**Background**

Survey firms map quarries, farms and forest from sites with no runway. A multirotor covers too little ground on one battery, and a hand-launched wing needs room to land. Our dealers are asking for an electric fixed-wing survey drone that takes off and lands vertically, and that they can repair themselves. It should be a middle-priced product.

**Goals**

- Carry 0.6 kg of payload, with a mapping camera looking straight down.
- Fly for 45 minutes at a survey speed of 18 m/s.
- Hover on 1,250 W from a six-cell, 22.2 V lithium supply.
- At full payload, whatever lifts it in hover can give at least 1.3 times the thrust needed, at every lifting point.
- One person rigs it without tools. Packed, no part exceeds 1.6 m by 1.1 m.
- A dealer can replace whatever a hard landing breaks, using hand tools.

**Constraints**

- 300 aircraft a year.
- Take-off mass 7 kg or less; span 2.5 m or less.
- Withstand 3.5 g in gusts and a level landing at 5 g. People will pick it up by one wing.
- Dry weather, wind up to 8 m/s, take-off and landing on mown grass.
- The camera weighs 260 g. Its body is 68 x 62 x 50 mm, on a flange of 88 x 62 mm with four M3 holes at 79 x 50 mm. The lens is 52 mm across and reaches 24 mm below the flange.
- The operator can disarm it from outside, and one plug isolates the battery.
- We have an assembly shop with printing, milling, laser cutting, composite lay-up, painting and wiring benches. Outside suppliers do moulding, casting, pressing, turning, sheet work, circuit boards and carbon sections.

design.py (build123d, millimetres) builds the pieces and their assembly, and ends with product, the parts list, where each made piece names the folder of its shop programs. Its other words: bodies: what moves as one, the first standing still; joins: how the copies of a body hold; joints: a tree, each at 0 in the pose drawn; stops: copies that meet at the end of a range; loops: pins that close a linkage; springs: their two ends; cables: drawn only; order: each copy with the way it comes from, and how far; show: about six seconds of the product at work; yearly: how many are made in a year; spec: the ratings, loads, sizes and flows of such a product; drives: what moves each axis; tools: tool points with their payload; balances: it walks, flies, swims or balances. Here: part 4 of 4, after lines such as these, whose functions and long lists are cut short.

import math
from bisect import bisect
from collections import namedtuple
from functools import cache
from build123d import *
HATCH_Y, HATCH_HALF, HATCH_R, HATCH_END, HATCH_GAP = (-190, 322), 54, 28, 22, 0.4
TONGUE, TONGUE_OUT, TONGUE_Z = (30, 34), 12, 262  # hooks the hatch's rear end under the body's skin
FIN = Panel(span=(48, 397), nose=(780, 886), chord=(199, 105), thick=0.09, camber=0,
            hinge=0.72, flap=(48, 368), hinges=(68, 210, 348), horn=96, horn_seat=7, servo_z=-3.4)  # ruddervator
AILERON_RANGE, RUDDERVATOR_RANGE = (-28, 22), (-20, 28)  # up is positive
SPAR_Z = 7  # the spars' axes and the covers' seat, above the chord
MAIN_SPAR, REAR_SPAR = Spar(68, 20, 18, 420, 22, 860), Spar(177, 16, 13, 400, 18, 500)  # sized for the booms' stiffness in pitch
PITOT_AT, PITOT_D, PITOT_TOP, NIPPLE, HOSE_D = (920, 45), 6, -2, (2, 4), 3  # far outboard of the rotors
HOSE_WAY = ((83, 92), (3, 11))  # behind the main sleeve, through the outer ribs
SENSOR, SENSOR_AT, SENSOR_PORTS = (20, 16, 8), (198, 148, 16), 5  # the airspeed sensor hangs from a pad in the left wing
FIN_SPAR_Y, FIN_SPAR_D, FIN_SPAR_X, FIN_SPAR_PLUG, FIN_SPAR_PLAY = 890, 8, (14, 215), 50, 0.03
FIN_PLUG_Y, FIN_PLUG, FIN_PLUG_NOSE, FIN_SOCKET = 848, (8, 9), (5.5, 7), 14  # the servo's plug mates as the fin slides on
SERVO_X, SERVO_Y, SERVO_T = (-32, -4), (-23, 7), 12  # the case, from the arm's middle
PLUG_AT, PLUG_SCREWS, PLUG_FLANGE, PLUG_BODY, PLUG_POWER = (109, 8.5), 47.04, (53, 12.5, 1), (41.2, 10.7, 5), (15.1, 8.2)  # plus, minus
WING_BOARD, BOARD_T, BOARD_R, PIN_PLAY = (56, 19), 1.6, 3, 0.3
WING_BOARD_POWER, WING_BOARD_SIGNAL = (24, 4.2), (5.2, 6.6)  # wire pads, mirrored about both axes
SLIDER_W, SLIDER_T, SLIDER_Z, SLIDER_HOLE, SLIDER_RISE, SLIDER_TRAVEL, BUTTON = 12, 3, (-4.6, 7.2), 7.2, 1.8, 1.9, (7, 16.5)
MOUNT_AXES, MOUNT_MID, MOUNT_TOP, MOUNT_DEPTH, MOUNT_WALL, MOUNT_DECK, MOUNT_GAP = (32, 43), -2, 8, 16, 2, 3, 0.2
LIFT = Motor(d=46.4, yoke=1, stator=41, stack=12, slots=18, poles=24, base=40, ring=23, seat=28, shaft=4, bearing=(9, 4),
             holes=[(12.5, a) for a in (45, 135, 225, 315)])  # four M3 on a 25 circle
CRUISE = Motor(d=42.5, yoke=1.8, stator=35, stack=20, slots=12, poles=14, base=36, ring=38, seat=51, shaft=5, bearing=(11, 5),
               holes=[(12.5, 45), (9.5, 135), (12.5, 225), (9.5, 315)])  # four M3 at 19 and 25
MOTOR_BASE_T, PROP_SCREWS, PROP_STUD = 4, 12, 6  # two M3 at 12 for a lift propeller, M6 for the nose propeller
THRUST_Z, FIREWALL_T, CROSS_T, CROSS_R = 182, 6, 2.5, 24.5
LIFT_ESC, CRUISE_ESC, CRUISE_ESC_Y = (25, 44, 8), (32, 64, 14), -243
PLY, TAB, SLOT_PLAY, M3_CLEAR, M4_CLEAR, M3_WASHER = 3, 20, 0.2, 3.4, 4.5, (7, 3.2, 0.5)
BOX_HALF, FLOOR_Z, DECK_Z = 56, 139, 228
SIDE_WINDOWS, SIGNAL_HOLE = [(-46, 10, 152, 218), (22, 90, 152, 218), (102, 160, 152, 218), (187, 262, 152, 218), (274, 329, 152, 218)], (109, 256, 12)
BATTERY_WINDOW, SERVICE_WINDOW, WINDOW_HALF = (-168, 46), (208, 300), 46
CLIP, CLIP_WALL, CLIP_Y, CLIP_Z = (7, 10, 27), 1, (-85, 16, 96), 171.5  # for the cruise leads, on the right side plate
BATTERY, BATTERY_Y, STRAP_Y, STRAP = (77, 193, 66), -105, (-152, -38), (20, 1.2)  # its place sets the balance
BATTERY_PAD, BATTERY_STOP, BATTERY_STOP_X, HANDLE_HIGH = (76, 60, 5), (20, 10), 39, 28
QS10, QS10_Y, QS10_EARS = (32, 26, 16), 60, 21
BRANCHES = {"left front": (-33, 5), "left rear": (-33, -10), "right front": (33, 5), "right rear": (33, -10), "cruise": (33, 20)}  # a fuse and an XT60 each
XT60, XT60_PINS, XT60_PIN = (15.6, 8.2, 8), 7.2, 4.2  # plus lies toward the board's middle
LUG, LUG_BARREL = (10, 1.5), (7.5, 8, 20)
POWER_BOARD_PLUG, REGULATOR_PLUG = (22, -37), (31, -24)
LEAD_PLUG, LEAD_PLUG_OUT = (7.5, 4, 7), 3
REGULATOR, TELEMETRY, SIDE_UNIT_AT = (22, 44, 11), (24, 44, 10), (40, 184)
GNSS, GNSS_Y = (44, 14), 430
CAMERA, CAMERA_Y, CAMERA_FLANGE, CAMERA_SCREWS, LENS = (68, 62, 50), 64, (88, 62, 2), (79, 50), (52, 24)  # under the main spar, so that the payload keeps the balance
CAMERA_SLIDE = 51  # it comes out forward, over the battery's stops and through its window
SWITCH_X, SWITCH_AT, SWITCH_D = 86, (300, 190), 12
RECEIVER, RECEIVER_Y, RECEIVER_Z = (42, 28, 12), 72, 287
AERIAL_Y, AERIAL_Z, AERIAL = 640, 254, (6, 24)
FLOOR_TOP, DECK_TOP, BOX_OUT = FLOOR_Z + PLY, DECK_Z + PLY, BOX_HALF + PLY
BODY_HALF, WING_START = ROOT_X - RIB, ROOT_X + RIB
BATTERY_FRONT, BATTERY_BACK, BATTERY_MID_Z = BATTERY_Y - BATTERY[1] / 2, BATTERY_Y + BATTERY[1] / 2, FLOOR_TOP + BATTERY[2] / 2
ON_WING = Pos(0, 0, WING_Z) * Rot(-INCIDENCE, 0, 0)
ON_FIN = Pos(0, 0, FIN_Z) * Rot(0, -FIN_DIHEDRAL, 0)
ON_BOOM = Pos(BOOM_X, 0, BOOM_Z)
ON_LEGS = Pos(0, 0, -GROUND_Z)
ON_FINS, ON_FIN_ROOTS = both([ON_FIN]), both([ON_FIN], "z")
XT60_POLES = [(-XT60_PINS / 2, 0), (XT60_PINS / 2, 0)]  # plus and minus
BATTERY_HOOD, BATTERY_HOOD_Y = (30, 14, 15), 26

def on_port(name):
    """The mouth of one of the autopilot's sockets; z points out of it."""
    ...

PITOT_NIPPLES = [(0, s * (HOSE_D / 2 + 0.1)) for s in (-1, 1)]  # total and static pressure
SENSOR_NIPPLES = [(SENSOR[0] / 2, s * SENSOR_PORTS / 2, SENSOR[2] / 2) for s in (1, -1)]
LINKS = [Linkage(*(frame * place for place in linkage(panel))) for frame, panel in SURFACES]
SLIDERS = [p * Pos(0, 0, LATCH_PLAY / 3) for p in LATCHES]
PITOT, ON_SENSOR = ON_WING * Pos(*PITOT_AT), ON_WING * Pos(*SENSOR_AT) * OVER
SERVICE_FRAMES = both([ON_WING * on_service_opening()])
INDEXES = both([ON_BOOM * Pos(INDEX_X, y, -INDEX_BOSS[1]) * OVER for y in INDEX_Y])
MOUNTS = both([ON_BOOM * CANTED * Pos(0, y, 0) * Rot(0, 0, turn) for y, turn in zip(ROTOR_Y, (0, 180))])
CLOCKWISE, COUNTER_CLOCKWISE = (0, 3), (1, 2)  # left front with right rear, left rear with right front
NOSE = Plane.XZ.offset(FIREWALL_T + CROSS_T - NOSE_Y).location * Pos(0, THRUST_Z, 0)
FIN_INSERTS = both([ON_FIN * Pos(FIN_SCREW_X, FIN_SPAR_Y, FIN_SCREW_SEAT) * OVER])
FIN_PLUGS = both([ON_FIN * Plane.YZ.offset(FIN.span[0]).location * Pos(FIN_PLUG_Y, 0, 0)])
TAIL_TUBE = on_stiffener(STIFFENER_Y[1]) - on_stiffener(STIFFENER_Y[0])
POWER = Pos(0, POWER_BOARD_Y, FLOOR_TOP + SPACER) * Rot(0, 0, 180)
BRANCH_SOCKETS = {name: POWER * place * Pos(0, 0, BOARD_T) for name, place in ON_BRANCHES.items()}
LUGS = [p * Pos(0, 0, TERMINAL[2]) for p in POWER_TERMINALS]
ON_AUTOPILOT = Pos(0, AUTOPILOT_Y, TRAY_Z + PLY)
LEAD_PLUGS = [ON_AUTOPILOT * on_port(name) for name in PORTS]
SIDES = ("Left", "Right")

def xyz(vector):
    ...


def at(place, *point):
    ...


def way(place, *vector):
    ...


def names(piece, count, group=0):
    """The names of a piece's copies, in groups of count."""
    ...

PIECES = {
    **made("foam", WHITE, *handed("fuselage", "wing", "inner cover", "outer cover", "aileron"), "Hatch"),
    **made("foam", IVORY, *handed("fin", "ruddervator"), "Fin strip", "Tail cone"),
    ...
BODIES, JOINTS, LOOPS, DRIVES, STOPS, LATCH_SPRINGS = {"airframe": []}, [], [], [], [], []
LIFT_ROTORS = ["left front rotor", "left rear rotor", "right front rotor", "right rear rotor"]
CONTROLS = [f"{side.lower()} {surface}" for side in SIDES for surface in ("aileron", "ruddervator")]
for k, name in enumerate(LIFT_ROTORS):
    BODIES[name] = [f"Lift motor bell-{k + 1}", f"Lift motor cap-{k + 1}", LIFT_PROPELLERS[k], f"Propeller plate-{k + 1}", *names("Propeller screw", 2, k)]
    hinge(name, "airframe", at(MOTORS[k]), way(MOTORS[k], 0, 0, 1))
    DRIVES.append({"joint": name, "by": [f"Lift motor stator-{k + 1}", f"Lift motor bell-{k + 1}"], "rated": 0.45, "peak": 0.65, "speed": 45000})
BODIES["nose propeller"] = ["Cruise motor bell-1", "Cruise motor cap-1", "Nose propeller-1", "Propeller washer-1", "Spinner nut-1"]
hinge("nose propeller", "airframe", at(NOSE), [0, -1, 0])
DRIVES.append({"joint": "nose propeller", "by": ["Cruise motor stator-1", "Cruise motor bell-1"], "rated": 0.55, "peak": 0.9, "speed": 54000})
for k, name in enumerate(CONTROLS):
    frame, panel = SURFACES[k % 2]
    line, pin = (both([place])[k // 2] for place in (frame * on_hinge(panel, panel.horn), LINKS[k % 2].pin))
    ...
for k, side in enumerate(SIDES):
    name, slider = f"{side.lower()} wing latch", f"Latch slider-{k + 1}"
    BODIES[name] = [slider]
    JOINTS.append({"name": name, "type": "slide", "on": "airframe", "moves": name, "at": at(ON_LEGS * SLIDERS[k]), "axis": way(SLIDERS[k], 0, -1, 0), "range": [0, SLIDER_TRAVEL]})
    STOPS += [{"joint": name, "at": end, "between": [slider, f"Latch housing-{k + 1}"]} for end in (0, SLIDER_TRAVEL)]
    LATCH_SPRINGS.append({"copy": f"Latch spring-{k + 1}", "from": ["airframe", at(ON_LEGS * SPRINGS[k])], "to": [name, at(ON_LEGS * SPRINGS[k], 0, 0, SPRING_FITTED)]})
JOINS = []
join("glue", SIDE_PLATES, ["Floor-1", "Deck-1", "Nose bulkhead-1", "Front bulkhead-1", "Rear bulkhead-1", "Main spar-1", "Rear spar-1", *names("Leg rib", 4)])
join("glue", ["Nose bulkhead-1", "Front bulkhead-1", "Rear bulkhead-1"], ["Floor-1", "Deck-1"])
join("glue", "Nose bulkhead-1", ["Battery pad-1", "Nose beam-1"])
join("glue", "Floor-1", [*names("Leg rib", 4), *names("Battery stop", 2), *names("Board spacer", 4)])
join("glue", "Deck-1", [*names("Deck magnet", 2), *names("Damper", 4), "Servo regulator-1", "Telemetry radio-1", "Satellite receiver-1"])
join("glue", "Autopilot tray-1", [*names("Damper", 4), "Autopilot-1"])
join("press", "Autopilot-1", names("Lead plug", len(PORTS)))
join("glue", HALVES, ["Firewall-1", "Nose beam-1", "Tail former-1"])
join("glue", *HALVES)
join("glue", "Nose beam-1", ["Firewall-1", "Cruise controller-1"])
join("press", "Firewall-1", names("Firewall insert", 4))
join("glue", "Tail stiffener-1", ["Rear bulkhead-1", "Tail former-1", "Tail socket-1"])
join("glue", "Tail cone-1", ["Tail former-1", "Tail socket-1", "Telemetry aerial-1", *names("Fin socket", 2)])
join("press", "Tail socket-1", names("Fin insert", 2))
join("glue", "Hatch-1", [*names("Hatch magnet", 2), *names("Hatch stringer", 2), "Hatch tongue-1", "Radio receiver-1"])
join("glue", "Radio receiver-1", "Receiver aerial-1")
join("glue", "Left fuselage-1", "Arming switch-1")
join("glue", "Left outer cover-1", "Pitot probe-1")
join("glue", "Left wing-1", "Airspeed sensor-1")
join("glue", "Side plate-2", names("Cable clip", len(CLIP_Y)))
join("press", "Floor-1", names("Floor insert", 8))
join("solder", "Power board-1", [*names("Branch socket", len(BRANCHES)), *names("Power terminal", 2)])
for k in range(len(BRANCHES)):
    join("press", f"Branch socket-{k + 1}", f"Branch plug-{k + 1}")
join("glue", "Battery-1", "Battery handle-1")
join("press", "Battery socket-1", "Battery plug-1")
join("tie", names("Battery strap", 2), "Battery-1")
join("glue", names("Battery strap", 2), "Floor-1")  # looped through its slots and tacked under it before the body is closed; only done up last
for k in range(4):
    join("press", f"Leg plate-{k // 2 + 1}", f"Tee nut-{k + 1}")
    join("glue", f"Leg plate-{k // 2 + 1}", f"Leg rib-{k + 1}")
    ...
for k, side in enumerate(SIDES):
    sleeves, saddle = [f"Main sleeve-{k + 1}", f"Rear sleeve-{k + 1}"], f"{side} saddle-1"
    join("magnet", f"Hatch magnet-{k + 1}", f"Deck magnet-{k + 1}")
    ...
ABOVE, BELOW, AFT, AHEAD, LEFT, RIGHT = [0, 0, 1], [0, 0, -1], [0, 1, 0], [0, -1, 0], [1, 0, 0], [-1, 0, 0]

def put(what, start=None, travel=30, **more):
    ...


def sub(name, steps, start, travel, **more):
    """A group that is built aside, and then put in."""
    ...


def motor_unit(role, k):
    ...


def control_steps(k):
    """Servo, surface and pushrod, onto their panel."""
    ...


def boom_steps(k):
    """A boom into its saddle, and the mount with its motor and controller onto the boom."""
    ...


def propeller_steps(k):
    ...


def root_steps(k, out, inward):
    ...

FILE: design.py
def wing_steps(k, out, inward):
    side, up, down = SIDES[k], way(ON_WING, 0, 0, 1), way(ON_WING, 0, 0, -1)
    rib = [put(f"{side} wing rib-1"), put(f"Latch pin-{k + 1}", inward), put(f"Latch nut-{k + 1}", out),
           *sub(f"wing plug {k + 1}", [put(f"Wing plug-{k + 1}"), put(f"Wing board-{k + 1}", out)], out, 30), put(names("Plug screw", 2, k), inward)]
    with_probe = [put("Airspeed sensor-1", down), *sub("cover with probe", [put("Left outer cover-1"), put("Pitot probe-1", down)], down, 40)]
    under = way(SERVICE_FRAMES[k], 0, 0, -1)
    inner_cover = sub(f"inner cover {k + 1}", [put(f"{side} inner cover-1"), put(f"Service frame-{k + 1}", down)], down, 40)
    steps = [put(f"{side} saddle-1"), put(names("Index insert", 2, k), way(INDEXES[2 * k], 0, 0, 1)), put([f"Main sleeve-{k + 1}", f"Rear sleeve-{k + 1}"], out, 270),
             put(f"{side} wing-1", up, 60), *sub(f"wing rib {k + 1}", rib, inward, 30),
             *(with_probe if side == "Left" else [put("Right outer cover-1", down, 40)]), *inner_cover,
             *control_steps(2 * k), *boom_steps(2 * k), *boom_steps(2 * k + 1), put(f"Service lid-{k + 1}", under), put(names("Lid screw", 4, k), under)]
    return sub(f"{side.lower()} wing", steps, out, 320, aside={f"Latch slider-{k + 1}": way(SLIDERS[k], 0, -SLIDER_RISE, 0)})


def fin_steps(k):
    side, under = SIDES[k], way(ON_FINS[k], 0, 0, -1)
    steps = [put(f"{side} fin-1"), put(f"Fin spar-{k + 1}", under), put(f"Fin strip-{k + 1}", under), put(f"Fin plug-{k + 1}", under),
             put(f"Fin dowel-{k + 1}", way(ON_FINS[k], 2 * k - 1, 0, 0)), *control_steps(2 * k + 1)]
    return [*sub(f"{side.lower()} fin", steps, way(ON_FINS[k], 1 - 2 * k, 0, 0), 60), put(f"Fin screw-{k + 1}", under)]


ALONG_TUBE = xyz(TAIL_TUBE.normalized())
ORDER = [
    put("Floor-1"), put(names("Leg rib", 4), BELOW),
    *(step for k in range(2) for step in sub(f"leg plate {k + 1}", [put(f"Leg plate-{k + 1}"), put(names("Tee nut", 2, k), ABOVE)], BELOW, 30)),
    put(names("Floor insert", 8), BELOW), put([*names("Board spacer", 4), *names("Battery stop", 2)], ABOVE),
    *sub("nose bulkhead", [put("Nose bulkhead-1"), put("Battery pad-1", AFT)], ABOVE, 30), put(["Front bulkhead-1", "Rear bulkhead-1"], ABOVE),
    *sub("deck", [put("Deck-1"), put(names("Deck magnet", 2), ABOVE), put("Battery socket-1", BELOW), put(names("Battery socket screw", 2), ABOVE),
                  put(names("Battery socket nut", 2), BELOW), put(names("Damper", 4), ABOVE), put("Autopilot tray-1", ABOVE), put("Autopilot-1", ABOVE),
                  put(["Servo regulator-1", "Telemetry radio-1", "Satellite receiver-1"], ABOVE)], ABOVE, 40),
    *(put(f"Lead plug-{k + 1}", way(place, 0, 0, 1), 6) for k, place in enumerate(LEAD_PLUGS)),
    put("Side plate-1", LEFT), *sub("plate with clips", [put("Side plate-2"), put(names("Cable clip", len(CLIP_Y)), LEFT)], RIGHT, 30),
    put("Spar doubler-1", LEFT), put("Spar doubler-2", RIGHT), put(["Main spar-1", "Rear spar-1"], LEFT, 500), put("Tail stiffener-1", ALONG_TUBE, 60),
    put("Left fuselage-1", LEFT, 440), put("Arming switch-1", LEFT),
    *sub("nose frame", [put("Firewall-1"), put(names("Firewall insert", 4), AFT), put("Nose beam-1", AFT), put("Cruise controller-1", ABOVE)], RIGHT, 80),
    put("Right fuselage-1", RIGHT, 440),
    *root_steps(0, LEFT, RIGHT), *root_steps(1, RIGHT, LEFT),
    put(names("Leg bow", 2), BELOW), put(names("Leg screw", 4), BELOW),
    put("Tail former-1", ALONG_TUBE, 380),
    *sub("tail cone", [put("Tail cone-1"), *sub("tail socket", [put("Tail socket-1"), *(put(f"Fin insert-{k + 1}", way(FIN_INSERTS[k], 0, 0, 1)) for k in range(2))], ABOVE, 70),
                       *(put(f"Fin socket-{k + 1}", way(FIN_PLUGS[k], 0, 0, 1)) for k in range(2)), put("Telemetry aerial-1", ABOVE)], ALONG_TUBE, 380),
    *sub("power board", [put("Power board-1"), put([*names("Branch socket", len(BRANCHES)), *names("Power terminal", 2)], ABOVE)], ABOVE, 160),
    put(names("Board screw", 4), ABOVE, 160), put(names("Cable lug", 2), path=[[0, 0, 12], [0, 12, 0], [0, 0, 140]]), put(names("Terminal screw", 2), ABOVE, 140),
    put(names("Branch plug", len(BRANCHES)), ABOVE, 140),
    *fin_steps(0), *fin_steps(1),
    *sub("cruise motor", [motor_unit("Cruise", 0), put("Cross mount-1", AFT), put(names("Cruise motor screw", 4), AFT)], AHEAD, 30),
    put(names("Cross screw", 4), AHEAD, 60),
    put("Camera-1", path=[[0, 0, BATTERY_STOP[1] + 2], [0, -CAMERA_SLIDE, 0], [0, 0, 190]]), put(names("Camera screw", 4), ABOVE, 160),
    # The battery goes in before the wings, here and in the field: it keeps the aircraft on its feet while only one wing is on
    *sub("battery", [put("Battery-1"), put("Battery handle-1", ABOVE, 70)], None, 0, path=[[0, 0, BATTERY_STOP[1] + 2], [0, BATTERY_WINDOW[0] + 4 - BATTERY_FRONT, 0], [0, 0, 160]]),
    put(names("Battery strap", 2), in_place="wound"),
    *wing_steps(0, LEFT, RIGHT), *wing_steps(1, RIGHT, LEFT),
    *(step for k in range(4) for step in propeller_steps(k)),
    put("Nose propeller-1", AHEAD, 40), put("Propeller washer-1", AHEAD), put("Spinner nut-1", AHEAD),
    put("Battery plug-1", path=[[0, -16, 0], [0, 0, 90]]),
    *sub("hatch", [put("Hatch-1"), put([*names("Hatch magnet", 2), *names("Hatch stringer", 2), "Hatch tongue-1"], BELOW, 40),
                   put("Radio receiver-1", ABOVE), put("Receiver aerial-1", ABOVE)], None, 0,
         turn={"at": at(ON_LEGS, 0, HATCH_Y[1], TONGUE_Z + PLY), "axis": RIGHT, "angle": 5}, path=[[0, -TONGUE_OUT - 3, 0], [0, 0, 70]]),
]

# ---------------------------------------------------------------- the product: cables
# 22.2 V rail: battery with its protection board, 240 A at most; QS10-S plug, the isolator, 180 A; 8 AWG to the power board's bolted terminals and shunts.
#   56 A in hover, 103 A in transition, 170 A with all five motors at their peak. Each branch has a fuse of its own, so a short in one leaves the others alive.
#   Each lift motor: 40 A fuse, XT60, 14 AWG, its own two 40 A contacts of the root connector, wing board, 16 AWG through saddle and boom
#   to its controller (14 A, 31 A at peak), where the leads end in bullet plugs; three phases to the motor.
#   Cruise: 60 A fuse, XT60, 12 AWG to its controller (12 A, 47 A at peak); three phases to the motor. The controllers read back-EMF and brake electrically.
# 6 V rail: 5 A plug-in fuse, keyed plug, servo regulator, three contacts a pole into the autopilot's servo rail; three-core leads to four servos (1.2 A stalled)
#   and the airspeed sensor. Each tail lead has a plug at its fin's root; in each wing both minus contacts are the return.
# 5 V rail: 2 A plug-in fuse, converter on the power board, 3 A; six-core lead with the voltage and current readings to the autopilot,
#   which feeds satellite receiver, telemetry radio, radio receiver, camera and arming switch by their own leads.
# Signals: a five-core lead to each wing (6 V, two throttles, aileron, airspeed), and a throttle lead to the cruise controller.
# Stop: the arming switch and the radio's kill switch cut all five throttles; the battery plug cuts everything.

CABLES = []
RED, BLACK, SIGNAL = "red rubber", "black rubber", "#d9822b plastic"
AWG8, AWG12, AWG14, AWG16, LEAD, CORE = 6.5, 4.2, 3.6, 3.2, 2.2, 1.2


def cable(d, finish, *points, frame=Location(), side=1):
    """A cable by its corners, each rounded to a little over three diameters."""
    points = [(ON_LEGS * frame * Pos(*p)).position for p in points]
    points = [Vector(side * p.X, p.Y, p.Z) for p in points]
    ways = [(b - a).normalized() for a, b in zip(points, points[1:])]
    through = [(points[0], ways[0])]
    for k, (before, after) in enumerate(zip(ways, ways[1:]), 1):
        back = max(3.15 * d * math.tan(math.radians(before.get_angle(after)) / 2), d)
        through += [(points[k] - before * back, before), (points[k] + after * back, after)]
    through.append((points[-1], ways[-1]))
    CABLES.append({"d": d, "finish": finish, "through": [["airframe", [round(v, 2) for v in p], xyz(w)] for p, w in through]})


def servo_lead(beside, *points, **placing):
    """Ground, supply and signal, side by side."""
    for k, finish in zip((-1, 0, 1), (BLACK, RED, SIGNAL)):
        cable(CORE, finish, *(tuple(Vector(*p) + k * CORE * Vector(*beside)) for p in points), **placing)


def in_wing(*points):
    return [at(ON_WING, *p) for p in points]


def port(name, straight):
    """Where a lead leaves its plug in the autopilot, and its first corner."""
    return [at(ON_AUTOPILOT * on_port(name), 0, 0, LEAD_PLUG_OUT + out) for out in (0, straight)]


def branch(name, pole):
    """Where a lead leaves its XT60."""
    return at(BRANCH_SOCKETS[name], *XT60_POLES[pole], 3 * XT60[2])


SOCKET_TAILS, BOARD_FACE = BODY_HALF - PLUG_FLANGE[2] - PLUG_BODY[2] - BOARD_T - 1, WING_START + PLUG_FLANGE[2] + PLUG_BODY[2] + BOARD_T
ESC_SIDE, ESC_FRONT, QS10_Z = -CRUISE_ESC[0] / 2, CRUISE_ESC_Y - CRUISE_ESC[1] / 2, DECK_Z - QS10[2] / 2
(UNIT_X, UNIT_Y), CLIP_X = SIDE_UNIT_AT, CLIP[0] / 2 - BOX_HALF

for pole, colour in enumerate((RED, BLACK)):
    x, y, z = at(LUGS[pole], 0, LUG_BARREL[2], LUG_BARREL[0] / 2)
    hood_y, hood_z = BATTERY_Y + BATTERY_HOOD_Y + BATTERY_HOOD[1] / 2, FLOOR_TOP + BATTERY[2] + 9
    cable(AWG8, colour, (x, hood_y, hood_z), (x, -42, hood_z), (x, -16, 236), (x, 8, QS10_Z), (x, QS10_Y - 1.5 * QS10[1], QS10_Z))
    cable(AWG8, colour, (x, QS10_Y + QS10[1] / 2, QS10_Z), (x, 100, QS10_Z), (x, 165, z), (x, y, z))
    x, y, z = branch("cruise", pole)
    lane, turn, low = 174 - 11 * pole, -221 - 6 * pole, 173 - 5.5 * pole
    cable(AWG12, colour, (x, y, z), (x, y, 201), (x, 186, lane), (x, 160, lane), (CLIP_X, 114, lane), (CLIP_X, -100, lane), (-45, -185, low), (-45, turn, low), (ESC_SIDE, turn, low))
    x, y, z = at(POWER, REGULATOR_PLUG[0] + 4 * pole, REGULATOR_PLUG[1], BOARD_T)
    cable(LEAD, colour, (x, y, z), (x, y, DECK_TOP + 5), (x - 5, 220, DECK_TOP + 5), (x - 5, UNIT_Y + REGULATOR[1] / 2, DECK_TOP + 5))

for k, side in enumerate((1, -1)):
    for rear, place in enumerate(("front", "rear")):
        for pole, colour in enumerate((RED, BLACK)):
            x, y, z = branch(f"left {place}", pole)
            end, lane = at(ON_WING, SOCKET_TAILS, PLUG_AT[0] + (2 * rear - 1) * PLUG_POWER[pole], PLUG_AT[1]), (211 - 7 * pole if rear else 196)
            cable(AWG14, colour, (x, y, z), (x, y, lane), (x, 150 + 10 * rear, lane), (74, end[1], lane), (74, *end[1:]), end, side=side)
    end = at(ON_WING, SOCKET_TAILS, *PLUG_AT)
    cable(3.4, SIGNAL, *port("left wing", 8), (50, *SIGNAL_HOLE[:2]), (68, *SIGNAL_HOLE[:2]), (92, *end[1:]), end, side=side)

    (power_y, power_z), (signal_y, signal_z) = WING_BOARD_POWER, WING_BOARD_SIGNAL
    for rear, colour, d, dy, dz, lane, x in ((0, RED, AWG16, -power_y, power_z, 101, -4.2), (0, BLACK, AWG16, -power_y, -power_z, 106, 0),
                                             (0, SIGNAL, LEAD, -signal_y, -signal_z, 111, 4), (1, SIGNAL, LEAD, signal_y, -signal_z, 132, 4),
                                             (1, BLACK, AWG16, power_y, -power_z, 137, 0), (1, RED, AWG16, power_y, power_z, 142, -4.2)):
        y, z, mount, flip = PLUG_AT[0] + dy, PLUG_AT[1] + dz, MOUNTS[rear], 1 - 2 * rear
        cable(d, colour, *in_wing((BOARD_FACE, y, z), (156, y, z), (230, lane, 4), (270, lane, 4)), at(ON_BOOM, -40, lane, 3), at(ON_BOOM, x, lane, -0.5),
              at(ON_BOOM, x, (84, 162)[rear], -7.5), at(mount, flip * x, 40, -7.5), at(mount, flip * x, LIFT_ESC[1] / 2, -9), side=side)
    top = PLUG_AT[1] + signal_z
    lead_y = sum(SERVO_Y) / 2
    servo_lead(AFT, *in_wing((BOARD_FACE, PLUG_AT[0] - side * signal_y, top), (205, 116.5, top), (234, 116.5, 10), (330, 116.5, 5), (590, 116.5, 5)),
               at(LINKS[0].servo, -70, lead_y, 0.5), at(LINKS[0].servo, SERVO_X[0], lead_y, 0.5), side=side)
    socket_tail, plug_tail = FIN.span[0] - FIN_SOCKET, FIN.span[0] + FIN_PLUG[1]
    servo_lead(ABOVE, *port("left tail", 56), (20, 280, 218), (32, 345, 211), (32, 560, 213), (14, 800, 226),
               at(ON_FIN, 19, FIN_PLUG_Y, 0), at(ON_FIN, socket_tail, FIN_PLUG_Y, 0), side=side)
    servo_lead(AFT, at(ON_FIN, plug_tail, FIN_PLUG_Y, 0), at(ON_FIN, plug_tail + 4, FIN_PLUG_Y, 0), at(LINKS[1].servo, SERVO_X[0], lead_y, 0), side=side)
sensor_y, sensor_z = SENSOR_AT[1], SENSOR_AT[2] - SENSOR[2] / 2
servo_lead(AFT, (BOARD_FACE, PLUG_AT[0] + signal_y, top), (160, PLUG_AT[0] + signal_y, top), (178, sensor_y, top), (SENSOR_AT[0] - SENSOR[0] / 2, sensor_y, sensor_z + 2), frame=ON_WING)
for (_, dy), nipple in zip(PITOT_NIPPLES, SENSOR_NIPPLES):
    (x, y), outer, inner = PITOT_AT, sum(HOSE_WAY[0]) / 2 + dy, 152.5 + dy
    cable(HOSE_D, "clear", *in_wing((x, y + dy, PITOT_TOP + NIPPLE[1]), (x, y + dy, 13), (878 + dy, outer, 8), (600 + dy, outer, 8), (535 + dy, inner, 7.5), (270, inner, 7.5)),
          *(at(ON_SENSOR * Pos(*nipple), out, 0, 0) for out in (18, NIPPLE[1])))

for phase in (-1, 0, 1):
    x, lead_z = 3.2 * phase, MOUNT_TOP + MOTOR_BASE_T / 2
    for mount in MOUNTS:
        cable(2.6, BLACK, (x, -LIFT_ESC[1] / 2, -9), (x, -31.5, -9), (x, -31.5, lead_z), (x, 0.3 - LIFT.base / 2, lead_z), frame=mount)
    y, z = NOSE.position.Y - MOTOR_BASE_T / 2, THRUST_Z + 3.5 * phase
    cable(AWG16, BLACK, (0.4 - CRUISE.base / 2, y, z), (-39.5, y, z), (-39.5, -291, z), (-22, -291, z), (8 * phase, -291, 172), (8 * phase, ESC_FRONT, 171))

plug_x, plug_y, plug_z = at(POWER, *POWER_BOARD_PLUG, BOARD_T)
cable(3, SIGNAL, (plug_x, plug_y, plug_z), (plug_x, plug_y, 200), (-12, 255, 215), *port("power", 58)[::-1])
cable(LEAD, SIGNAL, *port("cruise", 22), (-47, 133, 181), (CLIP_X, 108, 181), (CLIP_X, -100, 181), (-45, -170, 181), (-45, -234, 175), (ESC_SIDE, -234, 175))
cable(3, RED, (REGULATOR[0] / 2 - UNIT_X, 174, DECK_TOP + 6), *port("regulator", 15)[::-1])
cable(LEAD, SIGNAL, (UNIT_X - TELEMETRY[0] / 2, 174, DECK_TOP + 6), *port("telemetry", 15)[::-1])
cable(2, BLACK, (UNIT_X, UNIT_Y + TELEMETRY[1] / 2, DECK_TOP + 5), (UNIT_X, 222, DECK_TOP + 5), (UNIT_X, 280, 216), (38, 345, 202), (32, 560, 202), (22, 600, 228),
      (0, AERIAL_Y - 16, 232), (0, AERIAL_Y, 232), (0, AERIAL_Y, AERIAL_Z - 9))
cable(2.6, BLACK, *port("satellite", 60), (0, 258, 220), (0, 333, 220), (0, 333, DECK_TOP + 7), (0, GNSS_Y - GNSS[0] / 2, DECK_TOP + 7))
cable(LEAD, BLACK, *port("camera", 8), (-26, 56, 244), (-26, 38, 244), (-26, 38, FLOOR_TOP + CAMERA[2]))
cable(LEAD, SIGNAL, *port("switch", 58), (16, 262, 214), (18, *SWITCH_AT), (SWITCH_X - 18, *SWITCH_AT))
servo_lead(LEFT, (0, RECEIVER_Y + 8, RECEIVER_Z), (0, RECEIVER_Y + 8, 278), (0, 180, 276), (0, 270, 268), (0, 270, 258),
           (0, 190, 273), *port("receiver", 14)[::-1])  # its loop lets the hatch be laid on the wing


def spin(lift, nose=0):
    return {**{name: lift * (-1 if k in CLOCKWISE else 1) for k, name in enumerate(LIFT_ROTORS)}, "nose propeller": nose}


def steer(roll, tail):
    """The ailerons against each other; the ruddervators together to pitch, against each other to yaw."""
    return dict(zip(CONTROLS, (roll[0], tail[0], roll[1], tail[1])))


product = {
    "name": "VTOL fixed-wing survey drone",
    "yearly": 300,
    "pieces": PIECES,
    "bodies": BODIES,
    "joins": JOINS,
    "joints": JOINTS,
    "loops": LOOPS,
    "stops": STOPS,
    "springs": LATCH_SPRINGS,
    "drives": DRIVES,
    "tools": [{"on": "Camera-1", "at": at(ON_LEGS, 0, CAMERA_Y, FLOOR_TOP), "payload_kg": 0.6}],
    "balances": True,
    "cables": CABLES,
    "order": ORDER,
    "show": [
        {"move": spin(1080), "seconds": 1.5, "steady": True},
        {"move": spin(1800, 720), "seconds": 1, "steady": True},
        {"move": {**spin(1800, 1440), **steer(AILERON_RANGE, (28, 28))}, "seconds": 1, "steady": True},
        {"move": {**spin(1800, 2160), **steer(AILERON_RANGE[::-1], (-20, -20))}, "seconds": 1, "steady": True},
        {"move": {**spin(1800, 2880), **steer((0, 0), RUDDERVATOR_RANGE)}, "seconds": 1, "steady": True},
        {"move": {**spin(1800, 3240), **steer((0, 0), (0, 0))}, "seconds": 0.5, "steady": True},
    ],
    "spec": {"size": [2200, None, None], "grams": 6600,
             "volts": 22.2, "watts": 1250,
             "loads": [  # full thrust, a wing at 3.5 g, a fin at full lift, and battery and payload in a landing at 5 g
                 {"on": "Lift motor base-1", "newtons": 32, "way": ABOVE}, {"on": "Lift motor base-2", "newtons": 32, "way": ABOVE},
                 {"on": "Cruise motor base-1", "newtons": 31, "way": AHEAD},
                 {"on": "Main sleeve-1", "newtons": 110, "way": ABOVE, "at": at(ON_LEGS * ON_WING, 560, MAIN_SPAR.y, SPAR_Z)},
                 {"on": "Fin spar-1", "newtons": 18, "way": way(ON_FIN, 0, 0, 1), "at": at(ON_LEGS * ON_FIN, FIN_SPAR_X[1], FIN_SPAR_Y, 0)},
                 {"on": "Battery-1", "newtons": 95, "way": BELOW}, {"on": "Camera-1", "newtons": 30, "way": BELOW}]},
}
